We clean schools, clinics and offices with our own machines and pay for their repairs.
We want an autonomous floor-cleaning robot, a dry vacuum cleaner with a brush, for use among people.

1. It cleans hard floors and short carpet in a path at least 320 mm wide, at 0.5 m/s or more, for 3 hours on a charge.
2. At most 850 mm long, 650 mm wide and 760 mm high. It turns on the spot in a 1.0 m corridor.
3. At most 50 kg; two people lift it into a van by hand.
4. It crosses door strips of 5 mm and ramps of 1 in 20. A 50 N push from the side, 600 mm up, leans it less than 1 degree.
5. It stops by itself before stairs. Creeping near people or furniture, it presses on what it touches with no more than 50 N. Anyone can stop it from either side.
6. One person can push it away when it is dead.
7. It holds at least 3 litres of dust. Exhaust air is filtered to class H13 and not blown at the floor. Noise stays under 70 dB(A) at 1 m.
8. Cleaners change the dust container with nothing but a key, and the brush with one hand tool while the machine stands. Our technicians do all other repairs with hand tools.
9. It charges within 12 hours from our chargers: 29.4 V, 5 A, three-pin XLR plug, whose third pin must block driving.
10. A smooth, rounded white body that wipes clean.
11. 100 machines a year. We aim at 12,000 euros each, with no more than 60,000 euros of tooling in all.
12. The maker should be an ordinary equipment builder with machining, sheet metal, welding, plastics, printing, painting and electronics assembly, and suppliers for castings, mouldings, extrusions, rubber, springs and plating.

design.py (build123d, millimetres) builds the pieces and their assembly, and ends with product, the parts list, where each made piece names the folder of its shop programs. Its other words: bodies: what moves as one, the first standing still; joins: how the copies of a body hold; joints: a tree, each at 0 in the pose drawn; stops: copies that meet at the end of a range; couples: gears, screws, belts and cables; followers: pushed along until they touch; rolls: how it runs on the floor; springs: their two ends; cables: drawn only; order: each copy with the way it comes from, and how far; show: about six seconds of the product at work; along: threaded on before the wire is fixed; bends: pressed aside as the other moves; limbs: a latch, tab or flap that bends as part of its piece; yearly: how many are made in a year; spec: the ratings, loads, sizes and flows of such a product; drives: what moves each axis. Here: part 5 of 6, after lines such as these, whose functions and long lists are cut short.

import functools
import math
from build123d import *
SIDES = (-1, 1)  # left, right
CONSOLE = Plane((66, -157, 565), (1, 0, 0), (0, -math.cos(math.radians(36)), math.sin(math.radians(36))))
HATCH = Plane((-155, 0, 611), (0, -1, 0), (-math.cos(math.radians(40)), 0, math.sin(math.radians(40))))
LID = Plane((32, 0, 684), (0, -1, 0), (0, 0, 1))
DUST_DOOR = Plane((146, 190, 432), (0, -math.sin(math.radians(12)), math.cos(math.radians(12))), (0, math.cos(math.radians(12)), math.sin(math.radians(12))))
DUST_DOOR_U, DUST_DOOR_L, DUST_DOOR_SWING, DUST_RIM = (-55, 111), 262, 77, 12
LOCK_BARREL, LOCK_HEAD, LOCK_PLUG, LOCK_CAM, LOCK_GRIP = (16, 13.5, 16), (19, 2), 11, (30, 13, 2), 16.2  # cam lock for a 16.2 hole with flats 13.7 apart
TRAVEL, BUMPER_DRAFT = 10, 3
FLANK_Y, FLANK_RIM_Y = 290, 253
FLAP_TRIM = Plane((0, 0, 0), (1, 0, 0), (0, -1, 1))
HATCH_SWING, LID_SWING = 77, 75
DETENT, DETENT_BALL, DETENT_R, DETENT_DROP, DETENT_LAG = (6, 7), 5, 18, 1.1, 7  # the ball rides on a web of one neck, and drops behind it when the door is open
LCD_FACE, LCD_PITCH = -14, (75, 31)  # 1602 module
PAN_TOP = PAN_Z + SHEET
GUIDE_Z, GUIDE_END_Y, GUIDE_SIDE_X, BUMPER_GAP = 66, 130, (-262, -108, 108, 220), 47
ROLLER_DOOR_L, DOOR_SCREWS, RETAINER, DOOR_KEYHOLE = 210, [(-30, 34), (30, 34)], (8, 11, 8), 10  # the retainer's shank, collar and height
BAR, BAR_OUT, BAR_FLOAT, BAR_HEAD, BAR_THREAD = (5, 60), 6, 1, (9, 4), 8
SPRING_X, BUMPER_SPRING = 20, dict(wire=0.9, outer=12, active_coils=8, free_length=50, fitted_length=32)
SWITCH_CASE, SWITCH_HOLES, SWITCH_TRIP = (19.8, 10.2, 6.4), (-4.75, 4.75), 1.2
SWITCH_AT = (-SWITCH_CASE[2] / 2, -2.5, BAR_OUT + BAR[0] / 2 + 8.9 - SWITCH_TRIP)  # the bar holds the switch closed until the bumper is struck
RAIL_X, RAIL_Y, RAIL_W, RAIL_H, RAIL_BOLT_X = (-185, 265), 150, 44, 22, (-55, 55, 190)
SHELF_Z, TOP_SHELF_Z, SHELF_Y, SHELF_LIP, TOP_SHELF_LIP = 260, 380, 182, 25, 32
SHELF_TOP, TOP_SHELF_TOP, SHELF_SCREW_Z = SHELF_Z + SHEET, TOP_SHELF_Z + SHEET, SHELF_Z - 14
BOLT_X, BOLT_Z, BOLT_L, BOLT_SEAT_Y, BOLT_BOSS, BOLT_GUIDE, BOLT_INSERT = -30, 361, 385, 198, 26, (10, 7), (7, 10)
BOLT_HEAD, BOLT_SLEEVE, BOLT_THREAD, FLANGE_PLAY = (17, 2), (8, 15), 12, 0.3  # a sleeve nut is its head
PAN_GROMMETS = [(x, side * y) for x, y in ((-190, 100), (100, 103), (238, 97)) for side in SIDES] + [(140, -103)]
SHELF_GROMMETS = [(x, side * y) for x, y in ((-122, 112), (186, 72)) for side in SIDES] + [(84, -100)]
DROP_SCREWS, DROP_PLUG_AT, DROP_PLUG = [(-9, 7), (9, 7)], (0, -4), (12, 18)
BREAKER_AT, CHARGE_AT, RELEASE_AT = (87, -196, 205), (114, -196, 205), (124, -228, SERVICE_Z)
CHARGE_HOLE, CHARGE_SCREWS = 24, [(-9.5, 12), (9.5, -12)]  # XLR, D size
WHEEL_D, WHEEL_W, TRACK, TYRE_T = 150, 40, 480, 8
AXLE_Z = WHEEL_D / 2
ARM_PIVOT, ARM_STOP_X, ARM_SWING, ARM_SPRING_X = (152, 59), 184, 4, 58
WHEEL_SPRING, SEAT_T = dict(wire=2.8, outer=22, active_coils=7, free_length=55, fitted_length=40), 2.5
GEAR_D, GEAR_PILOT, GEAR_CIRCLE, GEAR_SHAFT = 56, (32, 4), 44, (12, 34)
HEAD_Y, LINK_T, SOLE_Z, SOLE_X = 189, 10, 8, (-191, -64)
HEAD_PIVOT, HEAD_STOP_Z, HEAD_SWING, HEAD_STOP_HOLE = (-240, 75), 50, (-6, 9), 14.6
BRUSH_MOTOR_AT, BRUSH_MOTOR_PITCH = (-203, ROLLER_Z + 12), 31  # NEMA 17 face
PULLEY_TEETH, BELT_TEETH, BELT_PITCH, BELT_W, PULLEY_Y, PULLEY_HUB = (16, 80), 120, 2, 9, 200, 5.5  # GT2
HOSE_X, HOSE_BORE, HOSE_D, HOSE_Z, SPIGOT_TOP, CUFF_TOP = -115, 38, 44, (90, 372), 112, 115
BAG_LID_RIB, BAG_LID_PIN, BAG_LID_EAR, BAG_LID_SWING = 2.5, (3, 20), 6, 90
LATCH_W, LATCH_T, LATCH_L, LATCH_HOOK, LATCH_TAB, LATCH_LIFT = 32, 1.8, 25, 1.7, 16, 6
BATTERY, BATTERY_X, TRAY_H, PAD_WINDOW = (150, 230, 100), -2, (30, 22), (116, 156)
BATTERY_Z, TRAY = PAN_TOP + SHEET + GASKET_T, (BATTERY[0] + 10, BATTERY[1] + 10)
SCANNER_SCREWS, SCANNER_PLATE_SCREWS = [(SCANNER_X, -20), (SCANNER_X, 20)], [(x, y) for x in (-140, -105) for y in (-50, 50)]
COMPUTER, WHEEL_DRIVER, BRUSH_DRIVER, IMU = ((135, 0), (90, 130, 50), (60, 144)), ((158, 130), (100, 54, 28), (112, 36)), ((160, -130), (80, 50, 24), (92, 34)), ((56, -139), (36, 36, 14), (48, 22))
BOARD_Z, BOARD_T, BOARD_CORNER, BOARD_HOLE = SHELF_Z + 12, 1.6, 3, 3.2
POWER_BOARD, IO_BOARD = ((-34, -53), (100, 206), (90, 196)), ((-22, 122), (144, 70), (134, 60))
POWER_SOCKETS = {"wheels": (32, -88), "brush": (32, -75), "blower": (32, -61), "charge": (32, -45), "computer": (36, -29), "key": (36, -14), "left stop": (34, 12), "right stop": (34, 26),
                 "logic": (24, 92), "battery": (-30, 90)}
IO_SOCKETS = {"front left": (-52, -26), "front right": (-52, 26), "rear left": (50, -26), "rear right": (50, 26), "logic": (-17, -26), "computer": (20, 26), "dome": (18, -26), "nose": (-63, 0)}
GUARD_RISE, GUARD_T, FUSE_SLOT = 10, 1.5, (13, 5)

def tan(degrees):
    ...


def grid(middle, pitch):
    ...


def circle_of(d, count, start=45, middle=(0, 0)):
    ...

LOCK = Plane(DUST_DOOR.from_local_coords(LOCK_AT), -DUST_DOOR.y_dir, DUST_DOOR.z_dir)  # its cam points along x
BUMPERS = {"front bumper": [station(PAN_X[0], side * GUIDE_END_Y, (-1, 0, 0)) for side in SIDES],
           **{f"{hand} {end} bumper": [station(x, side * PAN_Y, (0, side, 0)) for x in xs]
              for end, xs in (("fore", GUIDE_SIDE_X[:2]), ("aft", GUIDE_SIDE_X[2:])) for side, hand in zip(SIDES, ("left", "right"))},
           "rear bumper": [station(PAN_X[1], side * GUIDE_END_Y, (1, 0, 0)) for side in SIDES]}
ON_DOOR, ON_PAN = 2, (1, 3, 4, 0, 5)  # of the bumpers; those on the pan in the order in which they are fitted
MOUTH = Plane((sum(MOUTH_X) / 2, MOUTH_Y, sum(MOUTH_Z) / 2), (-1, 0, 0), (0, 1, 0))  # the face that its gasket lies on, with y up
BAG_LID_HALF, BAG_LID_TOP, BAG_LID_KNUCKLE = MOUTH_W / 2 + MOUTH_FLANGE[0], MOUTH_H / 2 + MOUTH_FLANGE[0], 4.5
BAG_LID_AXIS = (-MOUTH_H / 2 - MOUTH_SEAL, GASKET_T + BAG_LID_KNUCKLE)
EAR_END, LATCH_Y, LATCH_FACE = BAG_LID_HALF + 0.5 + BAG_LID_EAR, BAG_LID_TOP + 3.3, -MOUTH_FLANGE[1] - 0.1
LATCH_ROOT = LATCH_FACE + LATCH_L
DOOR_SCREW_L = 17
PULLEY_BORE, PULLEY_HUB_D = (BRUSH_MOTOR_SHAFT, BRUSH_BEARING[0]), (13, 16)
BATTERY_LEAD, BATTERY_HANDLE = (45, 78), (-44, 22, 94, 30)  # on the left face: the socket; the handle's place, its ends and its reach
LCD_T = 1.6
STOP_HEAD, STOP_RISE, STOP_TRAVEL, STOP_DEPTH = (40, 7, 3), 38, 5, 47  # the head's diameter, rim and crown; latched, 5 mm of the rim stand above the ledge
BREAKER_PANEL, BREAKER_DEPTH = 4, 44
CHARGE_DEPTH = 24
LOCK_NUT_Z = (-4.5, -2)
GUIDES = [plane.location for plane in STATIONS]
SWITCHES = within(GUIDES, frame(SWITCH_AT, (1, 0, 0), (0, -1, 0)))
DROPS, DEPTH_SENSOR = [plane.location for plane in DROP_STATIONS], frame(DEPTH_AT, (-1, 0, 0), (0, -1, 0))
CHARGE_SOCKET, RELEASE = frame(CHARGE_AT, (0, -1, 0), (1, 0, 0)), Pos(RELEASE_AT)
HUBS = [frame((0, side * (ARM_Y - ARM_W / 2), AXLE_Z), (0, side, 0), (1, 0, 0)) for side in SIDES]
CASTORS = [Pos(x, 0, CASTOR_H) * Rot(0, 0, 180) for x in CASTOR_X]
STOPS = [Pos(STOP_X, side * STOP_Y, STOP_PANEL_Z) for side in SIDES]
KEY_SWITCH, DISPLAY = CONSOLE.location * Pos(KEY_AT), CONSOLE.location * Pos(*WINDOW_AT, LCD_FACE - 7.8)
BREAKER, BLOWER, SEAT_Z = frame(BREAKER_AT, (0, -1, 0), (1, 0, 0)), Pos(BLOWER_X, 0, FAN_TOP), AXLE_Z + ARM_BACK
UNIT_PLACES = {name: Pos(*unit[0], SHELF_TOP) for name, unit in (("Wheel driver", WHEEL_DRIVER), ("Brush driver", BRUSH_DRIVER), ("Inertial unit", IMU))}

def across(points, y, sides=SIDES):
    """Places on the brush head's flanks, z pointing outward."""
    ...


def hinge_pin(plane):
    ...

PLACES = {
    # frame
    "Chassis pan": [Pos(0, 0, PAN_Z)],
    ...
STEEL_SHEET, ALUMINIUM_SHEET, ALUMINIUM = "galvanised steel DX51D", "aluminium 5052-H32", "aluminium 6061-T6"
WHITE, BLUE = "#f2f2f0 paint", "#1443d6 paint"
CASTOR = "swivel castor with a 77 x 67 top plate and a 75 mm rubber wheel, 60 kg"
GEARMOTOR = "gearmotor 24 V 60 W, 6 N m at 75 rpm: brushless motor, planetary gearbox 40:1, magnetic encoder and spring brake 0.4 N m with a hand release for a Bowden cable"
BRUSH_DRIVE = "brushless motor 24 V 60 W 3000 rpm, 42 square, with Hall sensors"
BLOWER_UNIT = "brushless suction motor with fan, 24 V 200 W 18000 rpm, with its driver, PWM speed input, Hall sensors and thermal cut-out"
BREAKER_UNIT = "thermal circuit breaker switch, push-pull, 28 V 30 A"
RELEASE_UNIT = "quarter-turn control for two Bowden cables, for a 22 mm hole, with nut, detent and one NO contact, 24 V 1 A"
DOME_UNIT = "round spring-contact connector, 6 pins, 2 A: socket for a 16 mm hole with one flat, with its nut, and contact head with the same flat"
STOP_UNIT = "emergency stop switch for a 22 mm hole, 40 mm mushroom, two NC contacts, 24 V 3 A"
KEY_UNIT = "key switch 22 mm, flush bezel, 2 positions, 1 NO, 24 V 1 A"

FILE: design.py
MICROSWITCH = "sealed microswitch with a long-stroke pin plunger, leads and plug, 20 x 10 x 6.4, 30 V 0.1 A"
BALL_PLUNGER = "ball plunger 6 x 7 with a smooth body, ball 5, stroke 1.6, 6 to 12 N"
CAPTIVE_SCREW = "captive panel screw M5 with a hexagon socket, in a self-clinching retainer for an 8 mm hole"
CAM_LOCK = "cam lock 16 x 16, cam 30, 2 keys, keyed alike"
DOUBLE_ROW = "double-row angular contact ball bearing 30/8-2RS, 8 x 22 x 11"
HOSE = "stretch suction hose with a cuff, polyurethane on a wire helix, for 38 mm spigots"
HANDS, ENDS = ("left", "right"), ("front", "rear")
UP, DOWN, AHEAD, BEHIND, LEFT, RIGHT = (0, 0, 1), (0, 0, -1), (-1, 0, 0), (1, 0, 0), (0, -1, 0), (0, 1, 0)


def made(folder, material, finish, **more):
    return {"folder": folder, "material": material, "finish": finish, **more}


def unit(name, material, finish, grams, **more):
    return {"bought": name, "material": material, "finish": finish, "grams": grams, **more}


def thread(d, pitch, start, end, male=False):
    return {"male": male, "d": d, "pitch": pitch, "from": start, "to": end}


def set_screw_thread(k):
    return thread(3, 0.5, (PULLEY_BORE[k] / 2, 0, PULLEY_HUB / 2), (PULLEY_HUB_D[k] / 2, 0, PULLEY_HUB / 2))


def copies(*names, part=0, of=1):
    """The names of the pieces' copies, or of one of several equal shares of them."""
    return [f"{name}-{k + 1}" for name in names for k in range(part * len(PLACES[name]) // of, (part + 1) * len(PLACES[name]) // of)]


def of_bumpers(bumpers, name):
    return [copy for k in bumpers for copy in copies(name, part=k, of=len(BUMPERS))]


def place_of(copy):
    name, number = copy.rsplit("-", 1)
    return PLACES[name][int(number) - 1]


def xyz(vector):
    return [round(v, 3) + 0 for v in Vector(vector)]


def point(place, at=(0, 0, 0)):
    return xyz((place * Pos(at)).position)


def way(place, direction=UP):
    return xyz((place * Pos(direction)).position - place.position)


def joined(name, hosts, how):
    """Each copy to its host: the hosts share the copies equally."""
    return [[copy, host, how] for k, host in enumerate(hosts) for copy in copies(name, part=k, of=len(hosts))]


def joint(name, kind, on, place, moves=None, direction=UP, **more):
    return {"name": name, "type": kind, "on": on, "moves": moves or name, "at": point(place), "axis": way(place, direction), **more}


def put(names, direction, travel, **more):
    return [{"put": names, "from": xyz(direction), "travel": travel, **more}]


def fit(names, travel=20, direction=UP):
    """Steps that bring copies in along their own axes."""
    ways = {}
    for copy in names:
        ways.setdefault(tuple(way(place_of(copy), direction)), []).append(copy)
    return [step for along, together in ways.items() for step in put(together, along, travel)]


def group(name, first, *steps):
    return [{"group": name, "steps": [{"put": first}, *(step for some in steps for step in some)]}]


PIECES = {
    "Chassis pan": made("chassis_pan", STEEL_SHEET, "zinc steel"),
    "Rail nut": {"bought": "CLINCH M5"},
    "Pan nut": {"bought": "CLINCH M4"},
    "Guide nut": {"bought": "CLINCH M5"},
    "Door nut": {"bought": "CLINCH M5"},
    "Drop sensor nut": {"bought": "CLINCH M3"},
    "Pan grommet": unit("push-in grommet, bore 15, for a 20 mm hole in 2 mm sheet", "rubber", "black rubber", 2, flexible=True),
    "Rail": made("rail", STEEL_SHEET, "zinc steel"),
    "Rail screw": {"bought": "ISO4762 M5x10"},
    "Post": made("post", ALUMINIUM, "aluminium"),
    "Post screw": {"bought": "ISO7380 M5x14"},
    "Shelf": made("shelf", STEEL_SHEET, "zinc steel"),
    "Shelf nut": {"bought": "CLINCH M4"},
    "Unit nut": {"bought": "CLINCH M3"},
    "Standoff": {"bought": "STANDOFF M3x12"},
    "Shelf grommet": unit("push-in grommet, bore 24, for a 30 mm hole in 2 mm sheet", "rubber", "black rubber", 4, flexible=True),
    "Shelf screw": {"bought": "ISO4762 M5x14"},
    "Top shelf": made("top_shelf", STEEL_SHEET, "zinc steel"),
    "Top shelf nut": {"bought": "CLINCH M4"},
    "Top shelf grommet": unit("push-in grommet, bore 24, for a 30 mm hole in 2 mm sheet", "rubber", "black rubber", 4, flexible=True),
    "Earth strap": unit("antistatic strap, conductive rubber, 12 x 1.5", "rubber", "black rubber", 4),
    "Earth strap screw": {"bought": "ISO4762 M4x8"},
    "Castor riser": made("castor_riser", ALUMINIUM, "aluminium"),
    "Castor plate": unit(CASTOR, "zinc steel", "zinc steel", 153),
    "Castor fork": unit(CASTOR, "zinc steel", "zinc steel", 194),
    "Castor wheel": unit(CASTOR, "rubber", "grey", 92),
    "Castor bolt": {"bought": "ISO7380 M8x30"},
    "Castor nut": {"bought": "ISO4032 M8"},
    "Arm fork": made("arm_fork", ALUMINIUM, "aluminium"),
    "Fork screw": {"bought": "ISO4762 M5x10"},
    "Arm pin": made("arm_pin", "stainless steel 303", "stainless steel"),
    "Pin clip": {"bought": "DIN6799 8"},
    "Wheel arm": made("wheel_arm", ALUMINIUM, "aluminium"),
    "Arm bush": unit("flanged plain bush 10 x 12 x 10, flange 18, plastic", "acetal (POM)", "grey plastic", 0.71),
    "Stop buffer": made("stop_buffer", "rubber NBR", "black rubber"),
    "Spring seat": made("spring_seat", "acetal (POM)", "black plastic"),
    "Seat screw": {"bought": "ISO4762 M4x16"},
    "Wheel spring": made("wheel_spring", "spring steel", "steel"),
    "Axle beam": made("axle_beam", ALUMINIUM, "aluminium"),
    "Beam screw, thread lock": {"bought": "ISO4762 M6x25"},
    "Wheel gearmotor": unit(GEARMOTOR, "aluminium", "black", 1500, threads=[thread(5, 0.8, (*p, 0), (*p, -13)) for p in circle_of(GEAR_CIRCLE, 4)]),
    "Gearmotor shaft": unit(GEARMOTOR, "steel", "steel", 66, threads=[thread(5, 0.8, (0, 0, GEAR_SHAFT[1]), (0, 0, GEAR_SHAFT[1] - 13))]),
    "Gearmotor screw": {"bought": "ISO4762 M5x40"},
    "Shaft key": unit("round-ended parallel key to DIN 6885, 4 x 4 x 20", "steel C45", "steel", 2.4),
    "Hub bearing outer ring": {"bought": "BEARING 6804"},
    "Hub bearing inner ring": {"bought": "BEARING 6804"},
    "Bearing spacer": made("bearing_spacer", ALUMINIUM, "aluminium"),
    "Wheel axle": made("wheel_axle", "steel C45", "blackened steel"),
    "Axle washer": unit("thick washer DIN 7349 M5, 15 x 2, 200 HV, zinc steel", "zinc steel", "zinc steel", 2.4),
    "Axle screw, thread lock": {"bought": "ISO4762 M5x12"},
    "Wheel rim": made("wheel_rim", ALUMINIUM, "aluminium"),
    "Tyre": made("tyre", "rubber NBR", "grey rubber"),
    "Wheel screw, thread lock": {"bought": "ISO4762 M5x14"},
    "Head hanger": made("head_hanger", "mild steel S235", "zinc steel"),
    "Hanger screw": {"bought": "ISO4762 M5x10"},
    "Head pivot screw": unit("shoulder screw 8 x 12, M6, ISO 7379, 12.9", "alloy steel 12.9", "blackened steel", 11.9, threads=[thread(6, 1, (0, 0, -2.6), (0, 0, -11), True)]),
    "Head stop screw": unit("shoulder screw 8 x 12, M6, ISO 7379, 12.9", "alloy steel 12.9", "blackened steel", 11.9, threads=[thread(6, 1, (0, 0, -2.6), (0, 0, -11), True)]),
    "Left link": made("left_link", ALUMINIUM, "aluminium"),
    "Right link": made("right_link", ALUMINIUM, "aluminium"),
    "Link bush": unit("flanged plain bush 8 x 10 x 10, flange 15, plastic", "acetal (POM)", "grey plastic", 0.55),
    "Brush housing": made("brush_housing", ALUMINIUM, "aluminium"),
    "Hose spigot": made("hose_spigot", "PA12", "grey plastic"),
    "Channel wedge": made("channel_wedge", "PA12", "grey plastic"),
    "Front lip": made("front_lip", "rubber NBR", "black rubber"),
    "Side seal": made("side_seal", "rubber NBR", "black rubber"),
    "Housing screw": {"bought": "TAPPING 3.5x19"},
    "Bearing cap": made("bearing_cap", "PA12", "grey plastic"),
    "Cap screw": unit("knurled thumb screw M4 x 12, with collar, head 16 x 9.5", "stainless steel 303", "stainless steel", 8.7, threads=[thread(4, 0.7, (0, 0, 0), (0, 0, -12), True)]),
    "Roller bearing outer ring": {"bought": "BEARING 608"},
    "Roller bearing inner ring": {"bought": "BEARING 608"},
    "Drive bearing outer ring": unit(DOUBLE_ROW, "bearing steel", "steel", 14),
    "Drive bearing inner ring": unit(DOUBLE_ROW, "bearing steel", "steel", 6),
    "Roller shaft": made("roller_shaft", "stainless steel 303", "stainless steel"),
    "Roller brush": unit("roller brush 70 x 360, nylon bristles on a 30 mm core, with an 8 mm journal and a slotted drive socket", "PA6", "black plastic", 330),
    "Roller pin": unit("slotted spring pin ISO 8752 3 x 24, heavy duty, 6.32 kN", "spring steel", "blackened steel", 0.8, flexible=True),
    "Brush motor": unit(BRUSH_DRIVE, "aluminium", "black", 620, threads=[thread(3, 0.5, (*p, 0), (*p, -7)) for p in grid((0, 0), (BRUSH_MOTOR_PITCH,) * 2)]),
    "Brush motor shaft": unit(BRUSH_DRIVE, "steel", "steel", 8),
    "Brush motor screw": {"bought": "ISO4762 M3x16"},
    "Motor pulley": unit("timing pulley GT2, 16 teeth, 9 mm belt, bore 5", "aluminium 6061", "aluminium", 4, threads=[set_screw_thread(0)]),
    "Roller pulley": unit("timing pulley GT2, 80 teeth, 9 mm belt, bore 8", "aluminium 6061", "aluminium", 64, threads=[set_screw_thread(1)]),
    "Pulley set screw": {"bought": "ISO4026 M3x4"},
    "Brush belt": unit("timing belt GT2, 9 wide, endless, 240 long, 120 teeth", "rubber", "black rubber", 2.7, flexible=True),
    "Belt guard": made("belt_guard", "PA12", "grey plastic"),
    "Guard screw": {"bought": "ISO4762 M3x10"},
    "Skid": made("skid", "acetal (POM)", "black plastic"),
    "Skid screw": {"bought": "ISO7380 M4x14"},
    "Wiper": made("wiper", "rubber NBR", "black rubber"),
    "Wiper strip": made("wiper_strip", "stainless steel 304", "stainless steel"),
    "Wiper screw": {"bought": "TAPPING 3.5x13"},
    "Suction hose": unit(HOSE, "TPU", "grey rubber", 100, flexible=True, tube=HOSE_D),
    "Hose cuff": unit(HOSE, "TPU", "grey rubber", 11),
    "Hose clip": unit("worm-drive hose clip 32 to 50, 9 wide", "stainless steel", "stainless steel", 20),
    "Silencer can": made("silencer_can", "PA12", "grey plastic"),
    "Can screw, thread lock": {"bought": "ISO4762 M4x10"},
    "Blower mount": made("blower_mount", "foam", "dark grey foam"),
    "Blower": unit(BLOWER_UNIT, "aluminium", "aluminium", 820),
    "Blower impeller": unit(BLOWER_UNIT, "aluminium", "aluminium", 160),
    "Silencer liner": made("silencer_liner", "foam", "dark grey foam"),
    "Can floor": made("can_floor", ALUMINIUM_SHEET, "aluminium"),
    "Can floor screw": {"bought": "TAPPING 3.5x13"},
    "Exhaust duct": made("exhaust_duct", "PA12", "grey plastic"),
    "Duct screw": {"bought": "ISO4762 M4x12"},
    "Vent gasket": made("vent_gasket", "foam", "dark grey foam"),
    "Floor gasket": made("floor_gasket", "foam", "dark grey foam"),
    "Dust box": made("dust_box", "ABS", "grey plastic"),
    "Box mouth": made("box_mouth", "PA12", "grey plastic"),
    "Mouth gasket": made("mouth_gasket", "foam", "dark grey foam"),
    "Bag lid": made("bag_lid", "PA12", "grey plastic"),
    "Bag lid pin": {"bought": "ISO2338 3x20"},
    "Bag cage": made("bag_cage", "PA12", "grey plastic"),
    "Inlet pipe": made("inlet_pipe", "PA12", "grey plastic"),
    "Filter seat": made("filter_seat", "PA12", "grey plastic"),
    "Motor filter": unit("HEPA filter H13, pleated, in a foam rim, 88 x 20", "foam", "white", 30),
    "Dust bag": unit("dust bag 4 litres, fleece; slide-in collar 60 x 58 with a foam face and a closing flap", "felt", "white", 45),
    "Lid gasket": made("lid_gasket", "foam", "dark grey foam"),
    "Box lid": made("box_lid", "acrylic", "clear"),
    "Box rod": {"bought": "ROD M6x160"},
    "Rod nut": {"bought": "ISO4032 M6"},
    "Lid nut": {"bought": "DIN466 M6"},
    "Battery tray": made("battery_tray", STEEL_SHEET, "zinc steel"),
    "Tray screw": {"bought": "ISO7380 M4x8"},
    "Battery pad": made("battery_pad", "foam", "dark grey foam"),
    "Battery": unit("lithium-ion battery 25.2 V 45 Ah (7 x 9 cells 21700), with handle, protection board, thermistor and 30 A fuse", "ABS", "black plastic", 5800),
    "Battery strap": unit("webbing strap 25 wide with a cam buckle and two end loops", "fabric", "black", 35),
    "Computer": unit("fanless computer with radio, CAN and ignition input, 9 to 36 V, 20 W", "aluminium", "dark grey paint", 750),
    "Computer screw": {"bought": "ISO4762 M4x8"},
    "Wheel driver": unit("two-channel brushless motor driver 24 V 2 x 10 A, with reverse-proof safe torque off, separately fed brake outputs without freewheel diodes, encoder inputs and CAN", "aluminium", "black", 220),
    "Brush driver": unit("brushless motor driver 24 V 8 A, with current limit and CAN", "aluminium", "black", 130),
    "Inertial unit": unit("inertial measurement unit, six axes, 5 V 0.3 W", "aluminium", "aluminium", 35),
    "Unit screw": {"bought": "ISO4762 M3x6"},
    "Power board": made("power_board", "FR4", "green"),
    "Input board": made("io_board", "FR4", "green"),
    "Guard standoff": unit("male-female hexagon standoff M3 x 10 + 6, 5.5 across flats, brass", "brass", "nickel", 2.23,
                           threads=[thread(3, 0.5, (0, 0, -0.75), (0, 0, -6), True), thread(3, 0.5, (0, 0, GUARD_RISE), (0, 0, GUARD_RISE - 6))]),
    "Board guard": made("board_guard", "PC V0", "clear"),
    "Board screw": {"bought": "ISO4762 M3x6"},
    "Scanner plate": made("scanner_plate", ALUMINIUM_SHEET, "aluminium"),
    "Scanner plate nut": {"bought": "CLINCH M4"},
    "Scanner plate screw": {"bought": "ISO4762 M4x8"},
    "Laser scanner": unit("laser scanner, 10 m, 24 V 4 W", "PC", "black plastic", 130, threads=[thread(3, 0.5, (0, y, 0), (0, y, -7)) for _, y in SCANNER_SCREWS]),
    "Scanner screw": {"bought": "ISO4762 M3x8"},
    "Depth sensor": unit("time-of-flight depth sensor, 100 degrees wide, 2 m, USB, 5 V 1 W", "PC", "black plastic", 14),
    "Depth sensor nut": {"bought": "CLINCH M3"},
    "Depth sensor screw": {"bought": "ISO4762 M3x8"},
    "Drop sensor": unit("optical distance sensor 40 to 300 mm, 5 V 0.1 W", "ABS", "black plastic", 14),
    "Drop sensor screw": {"bought": "ISO4762 M3x16"},
    "Service panel": made("service_panel", "PA12", "grey plastic"),
    "Panel insert": {"bought": "INSERT M4x8"},
    "Panel screw": {"bought": "ISO7380 M4x10"},
    "Panel magnet": {"bought": "MAGNET 8x3"},
    "Main breaker": unit(BREAKER_UNIT, "PA6", "black plastic", 38, threads=[thread(12, 1, (0, 0, 6), (0, 0, -BREAKER_PANEL), True)]),
    "Breaker button": unit(BREAKER_UNIT, "PA6", "black plastic", 2),
    "Breaker nut": unit(BREAKER_UNIT, "brass", "nickel", 2, threads=[thread(12, 1, (0, 0, 0), (0, 0, 2.5))]),
    "Charge socket": unit("panel socket XLR, female, D size, 3 pins, 16 A", "zinc alloy", "nickel", 28),
    "Charge socket screw": {"bought": "TAPPING 2.9x9.5"},
    "Brake release": unit(RELEASE_UNIT, "zinc alloy", "black", 55, threads=[thread(22, 1.5, (0, 0, 0), (0, 0, -13), True)]),
    "Release lever": unit(RELEASE_UNIT, "zinc alloy", "red paint", 22),
    "Release nut": unit(RELEASE_UNIT, "zinc alloy", "nickel", 6, threads=[thread(22, 1.5, (0, 0, 0), (0, 0, 5))]),
    "Dome socket": unit(DOME_UNIT, "zinc alloy", "nickel", 10, threads=[thread(16, 1, (0, 0, 0), (0, 0, -13), True)]),
    "Dome socket nut": unit(DOME_UNIT, "zinc alloy", "nickel", 2, threads=[thread(16, 1, (0, 0, 0), (0, 0, 3))]),
    "Dome plug": unit(DOME_UNIT, "PA6", "black plastic", 4),
    "Stop bracket": made("stop_bracket", ALUMINIUM, "aluminium"),
    "Stop bracket screw": {"bought": "ISO4762 M4x8"},
    "Emergency stop body": unit(STOP_UNIT, "PA6", "black plastic", 14, threads=[thread(22, 1.5, (0, 0, -13), (0, 0, -0.5), True)]),
    "Emergency stop head": unit(STOP_UNIT, "PA6", "red plastic", 14),
    "Emergency stop nut": unit(STOP_UNIT, "PA6", "grey plastic", 4, threads=[thread(22, 1.5, (0, 0, 0), (0, 0, 6))]),
    "Emergency stop contacts": unit(STOP_UNIT, "PA6", "grey plastic", 28),
    "Front bumper": made("front_bumper", "ABS", BLUE),
    "Bumper horn": made("bumper_horn", "PA12", BLUE),
    "Fore side bumper": made("fore_side_bumper", "ABS", BLUE),
    "Door bumper": made("door_bumper", "ABS", BLUE),
    "Roller door": made("roller_door", STEEL_SHEET, "zinc steel"),
    "Door screw retainer": unit(CAPTIVE_SCREW, "stainless steel 303", "stainless steel", 5),
    "Door screw": unit(CAPTIVE_SCREW, "stainless steel 303", "stainless steel", 4, threads=[thread(5, 0.8, (0, 0, -RETAINER[2]), (0, 0, -DOOR_SCREW_L), True)]),
    "Aft side bumper": made("aft_side_bumper", "ABS", BLUE),
    "Rear bumper": made("rear_bumper", "ABS", BLUE),
    "Bumper carrier": made("bumper_carrier", "ABS", "grey plastic"),
    "Carrier insert": {"bought": "INSERT M4x8"},
    "Bumper spring": made("bumper_spring", "stainless steel 304", "stainless steel"),
    "Guide bar": unit("shoulder screw 5 x 60, M4, head 9 x 4, with a nylon locking patch", "stainless steel 303", "stainless steel", 12, threads=[thread(4, 0.7, (0, 0, -BAR[1] - 1), (0, 0, -BAR[1] - BAR_THREAD), True)]),
    "Bumper guide": made("bumper_guide", "PA6-GF30", "black plastic"),
    "Guide screw": {"bought": "ISO7380 M5x20"},
    "Bumper switch": unit(MICROSWITCH, "PBT", "black plastic", 2),
    "Switch plunger": unit(MICROSWITCH, "PBT", "red plastic", 0.03),
    "Switch screw": {"bought": "TAPPING 2.2x13"},
    "Deck": made("deck", "ABS", WHITE),
    "Deck boss": made("deck_boss", "ABS", "black plastic"),
    "Deck insert": {"bought": "INSERT M4x8"},
    "Deck screw": {"bought": "ISO7380 M4x10"},
    "Front cover": made("front_cover", "ABS", WHITE),
    "Front lug": made("front_lug", "PA12", "grey plastic"),
    "Front foot": made("front_foot", "PA12", "grey plastic"),
    "Front cover insert": {"bought": "INSERT M4x8"},
    "Front cover screw": {"bought": "ISO4762 M4x25"},
    "Rear cover": made("rear_cover", "ABS", WHITE),
    "Rear lug": made("rear_lug", "PA12", "grey plastic"),
    "Left cover": made("left_cover", "ABS", WHITE),
    "Right cover": made("right_cover", "ABS", WHITE),
    "Cover lug": made("cover_lug", "PA12", "grey plastic"),
    "Lug screw": {"bought": "ISO4762 M4x12"},
    "Cover foot": made("cover_foot", "PA12", "grey plastic"),
    "Foot screw": {"bought": "ISO4762 M4x12"},
    "Flap": made("flap", "PA12", WHITE),
    "Flap magnet": {"bought": "MAGNET 8x3"},
    "Dome": made("dome", "ABS", WHITE),
    "Dome block": made("dome_block", "PA12", "grey plastic"),
    "Dome insert": {"bought": "INSERT M6x10"},
    "Bolt guide": made("bolt_guide", ALUMINIUM, "aluminium"),
    "Dome bolt": {"bought": f"ROD M6x{BOLT_L}"},
    "Dome bolt head, thread lock": unit("sleeve nut M6 x 15, flat head 17, hexagon socket 4, steel", "steel", "nickel", 6.9,
                                        threads=[thread(6, 1, (0, 0, -BOLT_SLEEVE[1]), (0, 0, BOLT_THREAD - BOLT_SLEEVE[1]))]),
    "Dust door frame": made("dust_door_frame", "PA12", "grey plastic"),
    "Dust door": made("dust_door", "PA12", WHITE),
    "Cam lock barrel": unit(CAM_LOCK, "zinc die-cast", "chrome", 11.6, threads=[thread(16, 1, (0, 0, 0), (0, 0, -LOCK_BARREL[2]), True)]),
    "Cam lock plug": unit(CAM_LOCK, "zinc die-cast, with a zinc steel cam", "zinc steel", 16.5),
    "Cam lock nut": unit(CAM_LOCK, "zinc steel", "zinc steel", 2.2, threads=[thread(16, 1, (0, 0, LOCK_NUT_Z[1]), (0, 0, LOCK_NUT_Z[0]))]),
    "Hatch frame": made("hatch_frame", "PA12", "grey plastic"),
    "Hatch": made("hatch", "PA12", WHITE),
    "Lid frame": made("lid_frame", "PA12", "grey plastic"),
    "Top lid": made("top_lid", "PA12", WHITE),
    "Hinge pin": {"bought": "ISO2338 3x60"},
    "Detent body": unit(BALL_PLUNGER, "stainless steel 303", "stainless steel", 0.6),
    "Detent ball": unit(BALL_PLUNGER, "hardened steel", "hardened steel", 0.5),
    "Keypad": unit("membrane keypad 4 x 2, self-adhesive, I2C, 5 V", "PET", "dark grey plastic", 6),
    "Display bezel": made("display_bezel", "PA12", "black paint"),
    "Window pane": made("window_pane", "acrylic", "clear"),
    "Display": unit("character LCD module 1602 with I2C backpack, 80 x 36, 5 V", "glass", "blue, lit", 36),
    "Display screw": {"bought": "TAPPING 2.2x6.5"},
    "Key switch": unit(KEY_UNIT, "PA6", "black plastic", 28, threads=[thread(22, 1.5, (0, 0, 0), (0, 0, -16), True)]),
    "Key switch barrel": unit(KEY_UNIT, "zinc alloy", "blackened steel", 16),
    "Key switch nut": unit(KEY_UNIT, "PA6", "grey plastic", 2.5, threads=[thread(22, 1.5, (0, 0, 0), (0, 0, 5))]),
}

BUMPER_SHELLS = ["Front bumper-1", *copies("Fore side bumper", "Door bumper", "Aft side bumper"), "Rear bumper-1"]
DOORS, DOOR_FRAMES = {"hatch": "Hatch-1", "lid": "Top lid-1", "dust door": "Dust door-1"}, copies("Hatch frame", "Lid frame", "Dust door frame")
BODIES = {
    "chassis": ["Chassis pan-1"],
    "axle": copies("Wheel arm", "Axle beam", "Beam screw, thread lock", "Arm bush", "Stop buffer", "Wheel gearmotor", "Gearmotor screw", "Hub bearing outer ring")
            + copies("Spring seat", "Seat screw", of=2),
    **{f"{hand} wheel": copies("Gearmotor shaft", "Shaft key", "Hub bearing inner ring", "Bearing spacer", "Wheel axle", "Axle washer", "Axle screw, thread lock", "Wheel rim", "Tyre",
                               "Wheel screw, thread lock", part=k, of=2) for k, hand in enumerate(HANDS)},
    **{f"{end} castor": [f"Castor fork-{k}"] for k, end in enumerate(ENDS, 1)},
    **{f"{end} castor wheel": [f"Castor wheel-{k}"] for k, end in enumerate(ENDS, 1)},
    "brush head": copies("Brush housing", "Hose spigot", "Channel wedge", "Front lip", "Side seal", "Left link", "Right link", "Link bush", "Housing screw", "Bearing cap", "Cap screw",
                         "Roller bearing outer ring", "Drive bearing outer ring", "Brush motor", "Brush motor screw", "Brush belt", "Belt guard", "Guard screw", "Skid", "Skid screw",
                         "Wiper", "Wiper strip", "Wiper screw", "Hose cuff") + ["Hose clip-1"],
    "brush": copies("Roller shaft", "Roller brush", "Roller pin", "Roller bearing inner ring", "Drive bearing inner ring", "Roller pulley") + ["Pulley set screw-2"],
    "brush rotor": copies("Brush motor shaft", "Motor pulley") + ["Pulley set screw-1"],
    "blower": ["Blower impeller-1"],
    **{name: [shell] + copies("Bumper carrier", "Carrier insert", "Guide bar", part=k, of=len(BUMPERS)) + copies("Bumper horn") * (k == 0)
       for k, (name, shell) in enumerate(zip(BUMPERS, BUMPER_SHELLS))},
    **{f"switch {k}": [copy] for k, copy in enumerate(copies("Switch plunger"), 1)},
    **{f"{hand} stop": [f"Emergency stop head-{k}"] for k, hand in enumerate(HANDS, 1)},
    "flap": copies("Flap", "Flap magnet"), "breaker": ["Breaker button-1"], "key": ["Key switch barrel-1"], "brake release": ["Release lever-1"],
    "hatch": ["Hatch-1"], "lid": ["Top lid-1"], "dust door": copies("Dust door", "Cam lock barrel", "Cam lock nut"), "door lock": ["Cam lock plug-1"],
    **{f"{name} detent": [copy] for name, copy in zip(DOORS, copies("Detent ball"))}, "bag lid": copies("Bag lid", "Bag lid pin"),
}

# The foam rings, pad and gaskets and the keypad are self-adhesive; the roller's bearings take retaining compound.
JOINS = [
    *(join for name, host in (("Rail nut", "Chassis pan"), ("Pan nut", "Chassis pan"), ("Door nut", "Chassis pan"), ("Drop sensor nut", "Chassis pan"), ("Shelf nut", "Shelf"), ("Unit nut", "Shelf"),
                              ("Standoff", "Shelf"), ("Top shelf nut", "Top shelf"), ("Scanner plate nut", "Scanner plate"), ("Depth sensor nut", "Scanner plate"), ("Arm bush", "Wheel arm"),
                              ("Hub bearing inner ring", "Wheel axle"), ("Drive bearing outer ring", "Left link"), ("Roller pin", "Roller shaft"), ("Stop buffer", "Wheel arm"),
                              ("Carrier insert", "Bumper carrier"), ("Panel insert", "Service panel"), ("Front cover insert", "Front foot"), ("Dome insert", "Dome block"),
                              ("Suction hose", "Inlet pipe"), ("Hose cuff", "Hose spigot"), ("Motor filter", "Filter seat")) for join in joined(name, copies(host), "press")),
    *joined("Guide nut", ["Roller door-1" if k == ON_DOOR else "Chassis pan-1" for k in range(len(BUMPERS))], "press"), *joined("Door screw retainer", ["Roller door-1"], "press"),
    *joined("Link bush", copies("Left link", "Right link"), "press"), *joined("Deck insert", copies("Deck boss", of=2), "press"),
    *(join for name, hosts in (("Bumper carrier", BUMPER_SHELLS), ("Bumper horn", ["Front bumper-1"]), ("Deck boss", ["Deck-1"]),
                               ("Front lug", ["Front cover-1"]), ("Front foot", ["Front cover-1"]), ("Rear lug", ["Rear cover-1"]), ("Hose spigot", ["Brush housing-1"]),
                               ("Channel wedge", ["Brush housing-1"]), ("Side seal", ["Left link-1", "Bearing cap-1"]),
                               ("Roller bearing outer ring", ["Bearing cap-1"]), ("Drive bearing inner ring", ["Roller shaft-1"]),
                               ("Cover lug", copies("Left cover", "Right cover")), ("Cover foot", copies("Left cover", "Right cover")), ("Panel magnet", ["Service panel-1"]),
                               ("Flap magnet", ["Flap-1"]), ("Bolt guide", ["Top shelf-1"]), ("Dome plug", ["Dome block-1"]), ("Keypad", ["Hatch frame-1"]),
                               ("Hinge pin", DOOR_FRAMES), ("Detent body", DOOR_FRAMES), ("Box mouth", ["Dust box-1"]), ("Mouth gasket", ["Box mouth-1"]), ("Bag lid pin", ["Bag lid-1"]),
                               ("Window pane", ["Display bezel-1"]), ("Inlet pipe", ["Dust box-1"]), ("Filter seat", ["Dust box-1"]), ("Lid gasket", ["Box lid-1"]),
                               ("Blower mount", ["Blower-1"]), ("Battery pad", ["Battery tray-1"]), ("Floor gasket", ["Top shelf-1"]), ("Vent gasket", ["Exhaust duct-1"]),
                               *((name, ["Dome-1"]) for name in ("Dome block", "Hatch frame", "Lid frame", "Dust door frame", "Display bezel"))) for join in joined(name, hosts, "glue")),
    *joined("Hose clip", copies("Hose cuff", "Suction hose"), "clamp"), *joined("Tyre", copies("Wheel rim"), "overmould"),
    ["Bag cage-1", "Dust box-1", "rests"], ["Bag cage-1", "Filter seat-1", "rests"], ["Dust bag-1", "Bag cage-1", "rests"],
    ["Battery strap-1", "Battery tray-1", "tie"],  # its ends are looped through the slots and stitched
]

JOINTS = [
    joint("axle", "hinge", "chassis", across([ARM_PIVOT], 0, [-1])[0], range=[-ARM_SWING, ARM_SWING]),
    *(joint(f"{hand} wheel", "hinge", "axle", Pos(0, side * TRACK / 2, AXLE_Z), direction=(0, -1, 0)) for side, hand in zip(SIDES, HANDS)),
    *(joint(f"{end} castor", "hinge", "chassis", CASTORS[k]) for k, end in enumerate(ENDS)),
    *(joint(f"{end} castor wheel", "hinge", f"{end} castor", PLACES["Castor wheel"][k]) for k, end in enumerate(ENDS)),
    joint("brush head", "hinge", "chassis", across([HEAD_PIVOT], 0, [-1])[0], range=list(HEAD_SWING)),
    joint("brush", "hinge", "brush head", PLACES["Roller shaft"][0]),
    joint("brush rotor", "hinge", "brush head", PLACES["Brush motor"][0]),
    joint("blower", "hinge", "chassis", BLOWER),
    *(joint(name, "slide", "chassis", pair[0].location, direction=DOWN, range=[0, TRAVEL]) for name, pair in BUMPERS.items()),
    *(joint(f"switch {k}", "slide", "chassis", place, range=[0, SWITCH_TRIP]) for k, place in enumerate(PLACES["Switch plunger"], 1)),
    *(joint(f"{hand} stop", "slide", "chassis", place * Pos(0, 0, STOP_RISE), direction=DOWN, range=[0, STOP_TRAVEL]) for hand, place in zip(HANDS, STOPS)),
    joint("flap", "slide", "chassis", PLACES["Flap magnet"][0], direction=FLAP_TRIM.z_dir, range=[0, 120], loose=True, holds_by=["Flap magnet-1", "Panel magnet-1"]),
    joint("breaker", "slide", "chassis", BREAKER, range=[0, 4]),
    joint("key", "hinge", "chassis", KEY_SWITCH, range=[-90, 0]),
    joint("brake release", "hinge", "chassis", RELEASE, range=[-90, 0], holds_by=["Brake release-1", "Release lever-1"]),
    joint("hatch", "hinge", "chassis", hinge_pin(HATCH), direction=DOWN, range=[0, HATCH_SWING], holds_by=["Detent ball-1", "Hatch-1"]),
    joint("lid", "hinge", "chassis", hinge_pin(LID), direction=DOWN, range=[0, LID_SWING], holds_by=["Detent ball-2", "Top lid-1"]),
    joint("dust door", "hinge", "chassis", hinge_pin(DUST_DOOR), direction=DOWN, range=[0, DUST_DOOR_SWING], after={"door lock": 90}, holds_by=["Detent ball-3", "Dust door-1"]),
    joint("door lock", "hinge", "dust door", LOCK.location, range=[0, 90], holds_by=["Cam lock barrel-1", "Cam lock plug-1"]),
    *(joint(f"{name} detent", "slide", "chassis", place, range=[0, DETENT_DROP]) for name, place in zip(DOORS, PLACES["Detent ball"])),
    joint("bag lid", "hinge", "chassis", MOUTH.location * Pos(0, *BAG_LID_AXIS), direction=BEHIND, range=[0, BAG_LID_SWING],
          after={"door lock": 90, "dust door": DUST_DOOR_SWING, "bag latch": LATCH_LIFT}, holds_by=["Bag lid-1", "Box mouth-1"]),
]

LIMBS = [{"name": "bag latch", "of": "Bag lid-1", "box": [[-LATCH_W / 2 - 1, BAG_LID_TOP + 0.5, LATCH_FACE - 4], [LATCH_W / 2 + 1, LATCH_Y + LATCH_T + LATCH_TAB + 1, LATCH_ROOT - 1.5]],
          "at": point(MOUTH.location, (0, LATCH_Y + LATCH_T / 2, LATCH_ROOT - 1.5)), "axis": AHEAD, "range": [0, LATCH_LIFT]}]

STOP_PAIRS = [
    *({"joint": "axle", "at": at, "between": [f"Stop buffer-{k}", f"Arm pin-{2 * k}"]} for k in (1, 2) for at in (-ARM_SWING, ARM_SWING)),
    *({"joint": "brush head", "at": at, "between": ["Left link-1", "Head stop screw-1"]} for at in HEAD_SWING),
    *({"joint": name, "at": at, "between": pair} for k, name in enumerate(BUMPERS, 1)
      for at, pair in ((0, [f"Guide bar-{2 * k}", f"Bumper guide-{2 * k}"]), (TRAVEL, [f"Bumper carrier-{2 * k}", f"Bumper guide-{2 * k}"]))),
    {"joint": "hatch", "at": 0, "between": ["Hatch-1", "Hatch frame-1"]}, {"joint": "hatch", "at": HATCH_SWING, "between": ["Hatch-1", "Dome-1"]},
    {"joint": "dust door", "at": 0, "between": ["Dust door-1", "Dust door frame-1"]}, {"joint": "dust door", "at": DUST_DOOR_SWING, "between": ["Dust door-1", "Dome-1"]},
    {"joint": "bag lid", "at": BAG_LID_SWING, "between": ["Bag lid-1", "Top shelf-1"]},
    {"joint": "lid", "at": 0, "between": ["Top lid-1", "Lid frame-1"]}, {"joint": "lid", "at": LID_SWING, "between": ["Top lid-1", "Dome-1"]},
]

SPRINGS = [
    *({"copy": f"Wheel spring-{k}", "from": ["axle", point(place)], "to": ["chassis", point(place, (0, 0, WHEEL_SPRING["fitted_length"]))]}
      for k, place in enumerate(PLACES["Wheel spring"], 1)),
    *({"copy": f"Bumper spring-{k + 1}", "from": ["chassis", point(place)], "to": [list(BUMPERS)[k // 2], point(place, (0, 0, BUMPER_SPRING["fitted_length"]))]}
      for k, place in enumerate(PLACES["Bumper spring"])),
]


def wheel_steps(k):
    """One arm with its drive and wheel, built on the bench and pinned into its fork."""
    own = lambda *names: copies(*names, part=k, of=2)
    hand, out, inward = HANDS[k], way(HUBS[k]), way(HUBS[k], DOWN)
    inner, outer = ([f"Hub bearing {ring} ring-{2 * k + n}" for ring in ("outer", "inner")] for n in (1, 2))
    return [
        *group(f"{hand} drive", own("Wheel gearmotor", "Gearmotor shaft"), put(own("Shaft key"), BEHIND, 10)),
        *group(f"{hand} wheel", own("Wheel rim"), put(own("Tyre"), out, 50)),
        *group(f"{hand} hub", own("Wheel axle"), put(outer, inward, 35), put(own("Bearing spacer"), inward, 25), put(inner, inward, 15)),
        *group(f"{hand} arm", own("Wheel arm"), fit(own("Arm bush")), put(own("Stop buffer"), out, 35),
               put([f"@{hand} drive"], inward, 45), fit(own("Gearmotor screw"), 45), put([f"@{hand} hub"], out, 40), fit(own("Axle washer")), fit(own("Axle screw, thread lock"), 35),
               put([f"@{hand} wheel"], out, 20), fit(own("Wheel screw, thread lock"), 55), fit([f"Spring seat-{k + 1}"]), fit([f"Seat screw-{k + 1}"], 25), fit([f"Wheel spring-{k + 1}"])),
        *put([f"@{hand} arm"], DOWN, 130), *fit(own("Arm pin"), 60, DOWN), *put(own("Pin clip"), DOWN, 20),
    ]


def head_steps():
    return [
        *group("right link", ["Right link-1"], fit(["Link bush-2"])),
        *group("drive shaft", ["Roller shaft-1"], put(["Roller pin-1"], BEHIND, 30)),
        *group("left link", ["Left link-1"], fit(["Link bush-1"]), fit(copies("Drive bearing outer ring", "Drive bearing inner ring"), 15, DOWN), put(["@drive shaft"], RIGHT, 45),
               put(["Side seal-1"], RIGHT, 10)),
        *group("brush head", ["Brush housing-1"], fit(["Hose spigot-1"], 50), put(copies("Channel wedge"), DOWN, 30), put(["Front lip-1"], RIGHT, 2 * HEAD_Y),
               put(["@right link"], RIGHT, 20), put(["@left link"], LEFT, 40), fit(copies("Housing screw"), 25),
               put(copies("Brush motor", "Brush motor shaft"), RIGHT, 35), fit(copies("Brush motor screw")), put(copies("Motor pulley", "Roller pulley"), LEFT, 25),
               [{"put": ["Pulley set screw-1"], "from": BEHIND, "travel": 8}, {"put": ["Pulley set screw-2"], "from": BEHIND, "travel": 8}],
               [{"put": ["Brush belt-1"], "in_place": "wound"}],  # the endless belt is slipped on with the motor slid back in its slots
               put(["Belt guard-1"], LEFT, 25), fit(copies("Guard screw")), put(["Skid-1"], LEFT, 15), put(["Skid-2"], RIGHT, 15), fit(copies("Skid screw")),
               put(["Wiper-1"], BEHIND, 10), put(["Wiper strip-1"], BEHIND, 10), fit(copies("Wiper screw")), fit(["Hose cuff-1"], 30), fit(["Hose clip-1"], 30)),
        *put(["@brush head"], DOWN, 120), *fit(copies("Head pivot screw", "Head stop screw"), 26),
    ]


def roller_steps():
    """Last of all and from the right, as the user changes it."""
    door = group("roller door", ["Roller door-1"], fit(of_bumpers([ON_DOOR], "Guide nut")), *(fit(copies("Door screw retainer", "Door screw", part=k, of=2)) for k in range(2)),
                 guide_steps([ON_DOOR]), bumper_steps([ON_DOOR]))
    return [*group("bearing cap", ["Bearing cap-1"], fit(copies("Roller bearing outer ring", "Roller bearing inner ring"), 15, DOWN), put(["Side seal-2"], LEFT, 10)),
            *put(["Roller brush-1"], RIGHT, FLANK_Y + HEAD_Y), *put(["@bearing cap"], RIGHT, 110), *fit(copies("Cap screw"), 110), *door, *put(["@roller door"], RIGHT, 70)]


def guide_steps(bumpers):
    steps = []
    for k in (2 * bumper + n for bumper in bumpers for n in range(2)):
        own = lambda *names: copies(*names, part=k, of=len(GUIDES))
        steps += group(f"guide {k + 1}", own("Bumper guide"), put(own("Bumper switch", "Switch plunger"), way(SWITCHES[k], DOWN), 30), fit(own("Switch screw")))
        steps += put([f"@guide {k + 1}"], way(GUIDES[k]), 30)
    return steps + fit(of_bumpers(bumpers, "Guide screw"))


def bumper_steps(bumpers):
    steps = fit(of_bumpers(bumpers, "Bumper spring"), 35)
    for k in bumpers:
        name, inward = list(BUMPERS)[k], way(GUIDES[2 * k], DOWN)
        for n in (2 * k + 1, 2 * k + 2):
            steps += group(f"carrier {n}", [f"Bumper carrier-{n}"], fit([f"Carrier insert-{n}"]))
        steps += group(name, [BUMPER_SHELLS[k]], *(put([f"@carrier {n}"], inward, 70) for n in (2 * k + 1, 2 * k + 2)), put(copies("Bumper horn"), inward, 40) * (k == 0))
        steps += put([f"@{name}"], way(GUIDES[2 * k]), 90)
    return steps + fit(of_bumpers(bumpers, "Guide bar"), 90)


def cover_steps():
    steps = [
        *group("deck", ["Deck-1"], put(copies("Deck boss"), DOWN, 20), fit(copies("Deck insert"))), *put(["@deck"], UP, 40), *fit(copies("Deck screw")),
        *group("front cover", ["Front cover-1"], put(["Front lug-1", "Front foot-1"], BEHIND, 130), fit(copies("Front cover insert"))),
        *put(["@front cover"], AHEAD, 150), *fit(copies("Front cover screw"), 30),
        *group("rear cover", ["Rear cover-1"], put(["Rear lug-1"], AHEAD, 30)), *put(["@rear cover"], BEHIND, 130),
    ]
    for k, (side, hand) in enumerate(zip(SIDES, HANDS)):
        own = lambda *names: copies(*names, part=k, of=2)
        steps += group(f"{hand} cover", [f"{hand.capitalize()} cover-1"], put(own("Cover lug"), (0, -side, 0), 60), put(own("Cover foot"), DOWN, 60))
        steps += put([f"@{hand} cover"], (0, side, 0), 220)
    return steps + fit(copies("Foot screw", "Lug screw")) + group("flap", ["Flap-1"], put(copies("Flap magnet"), DOWN, 10)) + put(["@flap"], FLAP_TRIM.z_dir, 60)


def suction_steps():
    return [
        *group("blower", copies("Blower", "Blower impeller"), put(["Blower mount-1"], DOWN, 70), put(["Blower mount-2"], UP, 20)),
        *group("can", ["Silencer can-1"], put(["@blower"], UP, 110), put(["Silencer liner-1"], DOWN, 90), put(["Can floor-1"], DOWN, 10), fit(copies("Can floor screw"))),
        *group("top shelf", ["Top shelf-1"], fit(copies("Top shelf nut")), fit(copies("Top shelf grommet")), put(["@can"], DOWN, 30), fit(copies("Can screw, thread lock")),
               fit(["Dome socket-1"]), fit(["Dome socket nut-1"]), fit(["Bolt guide-1"], 2 * SHELF_Y + 10),
               put(["Floor gasket-1"], UP, 10), fit(copies("Rod nut", of=2)), fit(copies("Box rod")), fit(copies("Rod nut", part=1, of=2))),
        *put(["Suction hose-1"], UP, 300), *put(["Hose clip-2"], UP, 30),
        *put(["@top shelf"], UP, 160), *fit(copies("Post screw", part=1, of=2)),
        *group("duct", ["Exhaust duct-1"], fit(["Vent gasket-1"], 10), fit(["Vent gasket-2"], 10, DOWN)), *put(["@duct"], UP, 30), *fit(copies("Duct screw")),
        *group("dust box", ["Dust box-1"], put(copies("Inlet pipe", "Filter seat"), UP, 170), fit(["Box mouth-1"], 50), fit(["Mouth gasket-1"]),
               [{"put": ["Motor filter-1"], "path": [[0, 0, 12], [-30, 30, 0], [0, 170, 0]]}, {"put": ["Bag cage-1"], "path": [[0, 0, 8], [0, 250, 0]]}], put(["Dust bag-1"], RIGHT, 250),
               [{"put": ["Bag lid-1"], "turn": {"at": point(MOUTH.location, (0, *BAG_LID_AXIS)), "axis": AHEAD, "angle": 30}, "from": RIGHT, "travel": 30}], fit(copies("Bag lid pin"), 25)),
        *put(["@dust box"], UP, 200),
        *group("box lid", ["Box lid-1"], put(["Lid gasket-1"], DOWN, 10)), *put(["@box lid"], UP, 30), *fit(copies("Lid nut")),
    ]


def stop_steps(k):
    own = lambda *names: copies(*names, part=k, of=2)
    return [*put(own("Stop bracket"), UP, 40), *fit(own("Stop bracket screw"), 90), *put(own("Emergency stop body", "Emergency stop head"), UP, 20),
            *({"put": own(name), "path": [[0, 0, -14], [0, SIDES[k] * 70, 0]]} for name in ("Emergency stop nut", "Emergency stop contacts"))]


def door_steps(plane, k, copy):
    """The detent goes in through a neck's gate, and the door's webs under the frame's rim."""
    return [{"put": [f"Detent body-{k}", f"Detent ball-{k}"], "path": [xyz(plane.x_dir * (DETENT[1] + 2)), xyz(plane.z_dir * -40)]},
            {"put": [copy], "path": [xyz(plane.y_dir * -12 + plane.z_dir * 2), xyz(plane.z_dir * 90)]}, *fit([f"Hinge pin-{k}"], 120)]


def dome_steps():
    inside = -CONSOLE.z_dir
    return [
        *group("hatch", ["Hatch frame-1"], fit(["Keypad-1"], 60), door_steps(HATCH, 1, "Hatch-1")), *group("lid", ["Lid frame-1"], door_steps(LID, 2, "Top lid-1")),
        *group("dust door", ["Dust door frame-1"], door_steps(DUST_DOOR, 3, "Dust door-1"), fit(["Cam lock barrel-1"]), fit(["Cam lock nut-1"], 20, DOWN), fit(["Cam lock plug-1"], 25, DOWN)),
        *group("dome block", ["Dome block-1"], fit(["Dome insert-1"]), put(["Dome plug-1"], DOWN, 20)),
        *group("display", ["Display bezel-1"], fit(["Window pane-1"], 10), put(["Display-1"], inside, 20), fit(copies("Display screw"))),
        *group("dome", ["Dome-1"], put(["@hatch"], -HATCH.z_dir, 70), put(["@lid"], DOWN, 60), put(["@display"], inside, 40), fit(copies("Key switch", "Key switch barrel"), 40),
               fit(["Key switch nut-1"], 35), put(["@dust door"], -DUST_DOOR.z_dir, 80), put(["@dome block"], DOWN, 110)),
        *put(["@dome"], UP, 280), *group("dome bolt", ["Dome bolt-1"], fit(["Dome bolt head, thread lock-1"])), *put(["@dome bolt"], RIGHT, BOLT_L + 20),
    ]


# Thread lock goes on the castor nuts, and on the screws of forks, hangers, head pivots, motors, pulleys, spring seats and skids.
# The guide bars go in dry, locked by their patches: liquid thread lock would crack the ABS carriers.
ORDER = [
    {"put": ["Chassis pan-1"]}, *fit(copies("Rail nut", "Pan nut", "Door nut", "Drop sensor nut", "Pan grommet") + of_bumpers(ON_PAN, "Guide nut")),
    *put(copies("Rail"), UP, 20), *fit(copies("Rail screw")), *put(copies("Post"), UP, 40), *fit(copies("Post screw", of=2)),
    *put(copies("Arm fork", "Head hanger", "Castor riser", "Earth strap"), DOWN, 45), *fit(copies("Drop sensor"), 25), *fit(copies("Fork screw", "Hanger screw", "Drop sensor screw", "Earth strap screw")),
    *(step for k in range(2) for step in put(copies("Castor plate", "Castor fork", "Castor wheel", part=k, of=2), DOWN, 40)),
    *fit(copies("Castor bolt"), 35), *({"put": copies("Castor nut")[k::2], "path": [[0, 0, -8], [0, 30 * side, 0], [0, 0, -90]]} for k, side in enumerate(SIDES)),
    *fit(copies("Spring seat", part=1, of=2)), *fit(copies("Seat screw", part=1, of=2), 25),
    *group("service panel", ["Service panel-1"], fit(copies("Panel insert", "Panel magnet")), put(copies("Main breaker", "Breaker button"), (0, 1, 0), 25), fit(["Breaker nut-1"]),
           fit(["Charge socket-1"], 30), fit(copies("Charge socket screw")), fit(copies("Brake release", "Release lever"), 35), fit(["Release nut-1"], 30)),
    *put(["@service panel"], UP, 40), *fit(copies("Panel screw")),
    *put(["Battery tray-1"], UP, 40), *fit(copies("Tray screw")), *put(["Battery pad-1"], UP, 40), *put(["Computer-1"], UP, 120), *fit(copies("Computer screw")),
    *group("scanner", ["Scanner plate-1"], fit(copies("Scanner plate nut", "Depth sensor nut")), put(["Laser scanner-1"], DOWN, 50), fit(copies("Scanner screw")),
           fit(["Depth sensor-1"]), fit(copies("Depth sensor screw"))),
    *group("shelf", ["Shelf-1"], fit(copies("Shelf nut", "Unit nut", "Shelf grommet")), put(copies("Standoff"), DOWN, 20), put(copies(*UNIT_PLACES, "Power board", "Input board"), UP, 20),
           fit(copies("Unit screw", "Guard standoff")), put(["Board guard-1"], UP, 40), fit(copies("Board screw")), put(["@scanner"], UP, 80), fit(copies("Scanner plate screw"))),
    *put(["@shelf"], UP, 200), *fit(copies("Shelf screw")),
    {"put": ["Battery-1"], "path": [[0, 0, PAN_TOP + RAIL_H + 1 - BATTERY_Z], [0, -380, 0]]}, {"put": ["Battery strap-1"], "in_place": "threaded"},  # it stays on the tray, and is only buckled here
    *wheel_steps(0), *wheel_steps(1), *put(["Axle beam-1"], DOWN, 40), *fit(copies("Beam screw, thread lock"), 30),
    *head_steps(), *guide_steps(ON_PAN), *cover_steps(), *bumper_steps(ON_PAN), *suction_steps(), *stop_steps(0), *stop_steps(1), *dome_steps(), *roller_steps(),
]

# ---------------------------------------------------------------- harness
def lead(d, finish, *corners, then=None, bend=3.2):
    """A cable along straight runs with round bends; bend: their radius, in diameters; then: its last, free span to a moving body."""
    points = [Vector(p) for p in corners]
    ways = [(b - a).normalized() for a, b in zip(points, points[1:])]
    through = [(points[0], ways[0])]
    for corner, before, after in zip(points[1:], ways, ways[1:]):
        back = bend * d * tan(before.get_angle(after) / 2)
        through += [(corner - before * back, before), (corner + after * back, after)]
    through.append((points[-1], ways[-1]))
    return {"d": d, "finish": finish, "through": [["chassis", xyz(p), xyz(w)] for p, w in through] + ([then] if then else [])}


def socket(board, sockets, name, level):
    """A lead's end on a circuit board, and the corner above it."""
    x, y = (a + b for a, b in zip(board[0], sockets[name]))
    return [(x, y, BOARD_Z + BOARD_T + 1), (x, y, level)]


def terminal(unit, y, level, base=SHELF_TOP):
    """The corner above a boxed unit's row of sockets, and the lead's end in it."""
    (x, middle), (length, _, height), _ = unit
    return [(x + 7 - length / 2, middle + y, level), (x + 7 - length / 2, middle + y, base + height + 4)]


def riser(at, shift, *levels):
    return [(at[0] + shift[0], at[1] + shift[1], z) for z in levels]


def switch_lead(k, along):
    """From inside the pan's flange, out past a guide to its switch's side."""
    x, y, z = SWITCH_AT
    return [point(GUIDES[k], (u, y + along, n)) for u, n in ((-20, -14), (-20, z - 4.5), (x, z - 4.5))]


def corner_loom(end, k):
    """From the input board to a drop sensor, and on to the three bumper switches of that corner."""
    side, way_out = SIDES[k], (-1, 1)[end]
    x, y, z = point(DROPS[2 * end + k], (*DROP_PLUG_AT, -DROP_PLUG[1]))
    upper, lower = SHELF_GROMMETS[2 * end + k], PAN_GROMMETS[4 * end + k]
    start = socket(IO_BOARD, IO_SOCKETS, f"{ENDS[end]} {HANDS[k]}", (300, 352)[end] + 8 * (side < 0))
    over = [(-100, -90, 308)] * (end == 0 and side < 0) + [(222, 96, 360), (222, -30, 360)] * (end == 1 and side < 0)
    down = riser(upper, (0, side * 8), start[1][2], 185) + riser(lower, (way_out * 3, side * 2), 165, z)
    trunk = lead(4.5, GREY, *start, *over, *down, (x, side * (102, 140)[end], z), (x, y, z))
    near, far = ((2, 3), (7, 6))[end]
    low = GUIDE_Z + SWITCH_AT[1] - 8
    branch = lambda out: [(x, y + side * out, z - DROP_PLUG[0] / 2), (x, y + side * out, low)]
    return [trunk, lead(2.5, GREY, *branch(1.5), *switch_lead(10 * end + k, -8)), lead(2.5, GREY, *branch(4.5), *switch_lead(near + 2 * k, -8)),
            lead(2.5, GREY, *switch_lead(near + 2 * k, 8)[::-1], *switch_lead(far + 2 * k, 8))]


def behind_console(u, v, depth):
    return CONSOLE.from_local_coords((u, v, -depth))


BLACK, RED, GREY = "black rubber", "red plastic", "grey plastic"
power = functools.partial(socket, POWER_BOARD, POWER_SOCKETS)
signal = functools.partial(socket, IO_BOARD, IO_SOCKETS)
computer = functools.partial(terminal, COMPUTER, base=PAN_TOP)
FRONT_LEFT, FRONT_RIGHT, REAR_LEFT, REAR_RIGHT, OVER_PANEL = SHELF_GROMMETS
NOSE_PLUG = point(DROPS[-1], (*DROP_PLUG_AT, -DROP_PLUG[1]))
OUTPUT, DISPLAY_BACK = (BATTERY_X + BATTERY_LEAD[0], -BATTERY[1] / 2 - 4, BATTERY_Z + BATTERY_LEAD[1]), -LCD_FACE + 7.8 + LCD_T + 6
RELEASE_X, RELEASE_BACK = RELEASE_AT[0], RELEASE_AT[1] + 10
# Rails and what they feed:
#   battery, 25.2 V, 30 A: pack > main breaker > power board (2 x 4 mm2).
#   charging, 29.4 V, 5 A: charge socket > 7.5 A fuse > blocking diode > battery rail. The breaker isolates it with all the rest.
#   standby, 25.2 V, 3 A fuse: computer, which sleeps without its ignition line. It feeds the scanner, the depth sensor and the inertial unit, and runs the CAN bus to both drivers.
#   key rail, 25.2 V: switched from standby by the key, through the dome's contacts; so key off or dome off stops everything. It feeds the ignition line, the logic rail and the stop chains.
#   two stop chains, 25.2 V, 1 A: each runs through one NC contact of both stop buttons. A plugged-in charger or a turned brake release cuts both.
#     Behind the buttons the input board has a high-side switch in each. Chain 1 then holds relay K1, chain 2 holds K2 and K3; both go to the wheel driver's torque-off inputs,
#     and chain 2 feeds the brakes. So a button or the input board takes the torque and sets the brakes at once, whatever the rails still hold.
#     The brakes' current dies in a suppressor on the power board, which takes chain 2 below ground for that moment; a plain diode across them would delay them.
#   drive rail, 25.2 V, 14 A, behind K1 and K2: 15 A fuse > wheel driver > each wheel's motor, brake and encoder (one hybrid cable a side); 7.5 A fuse > brush driver > brush motor.
#     A 5 kW suppressor clamps it, and takes what the wheels feed back while the relays are open.
#   blower rail, 25.2 V, 8 A, behind K1 and K3: 15 A fuse > blower, whose own driver takes its speed from the input board. Running down, it can feed nothing else.
#   logic rail, 5 V, 0.5 A converter: input board > four looms (a drop sensor and three bumper switches each), the nose's drop sensor, display and keypad.
#     The board's sounder warns before a start, while the robot turns or reverses, and of a fault. A drop sensor's broken lead reads as no floor.
# After a start from the keypad the input board closes K1, behind which both rails are precharged for 0.4 s, and then K2 and K3. It reads the link between the relays: a welded contact shows there.
# It opens both chains by itself, and the brakes bite within 35 ms, when a bumper is struck, a drop sensor loses the floor, or the computer is silent for 0.1 s.
# At its 0.59 m/s the robot then stops in 101 mm on a dusty floor (friction 0.3); the nose's beam is 126 mm ahead of the castor, and the side beams 306 mm ahead of the tyres.
# Down a ramp it keeps to 0.5 m/s, and stops in 92 mm.
# It slows to 0.12 m/s within 0.3 m of anything that scanner or depth sensor see. To turn it slows further, so that no corner passes that speed; on the spot its wheels slow to 0.06 m/s.
# To reverse along the way it came, and near such things down a ramp, it slows to 0.08 m/s.
# So it stops within the bumpers' 10 mm. From 0.12 m/s it takes 1.2 to open the switch, 4.2 of delay and 3.3 of braking on the same floor.
# The lead to the roller door's two switches has a plug at the first of them. Pulled, it reads as a struck bumper: nothing turns while the door is off.
CABLES = [
    lead(7, RED, OUTPUT, (OUTPUT[0], -165, OUTPUT[2]), (BREAKER_AT[0] - 10, -165, OUTPUT[2])),
    lead(7, RED, (BREAKER_AT[0], -162, BREAKER_AT[2] - 16), (BREAKER_AT[0], -162, 131), (-110, -162, 131), *riser(FRONT_LEFT, (4, 0), 186, 330), *power("battery", 330)[::-1]),
    lead(5, RED, point(CHARGE_SOCKET, (0, 0, -CHARGE_DEPTH)), point(CHARGE_SOCKET, (0, 0, -56)), *riser(OVER_PANEL, (0, 0), CHARGE_AT[2], 312), *power("charge", 312)[::-1]),
    lead(2.5, GREY, (RELEASE_X - 5, RELEASE_BACK, 139), (CHARGE_AT[0], -180, 139), (CHARGE_AT[0], -180, CHARGE_AT[2] - CHARGE_HOLE / 2 + 0.2)),  # the release's contact, across the socket's inhibit pins
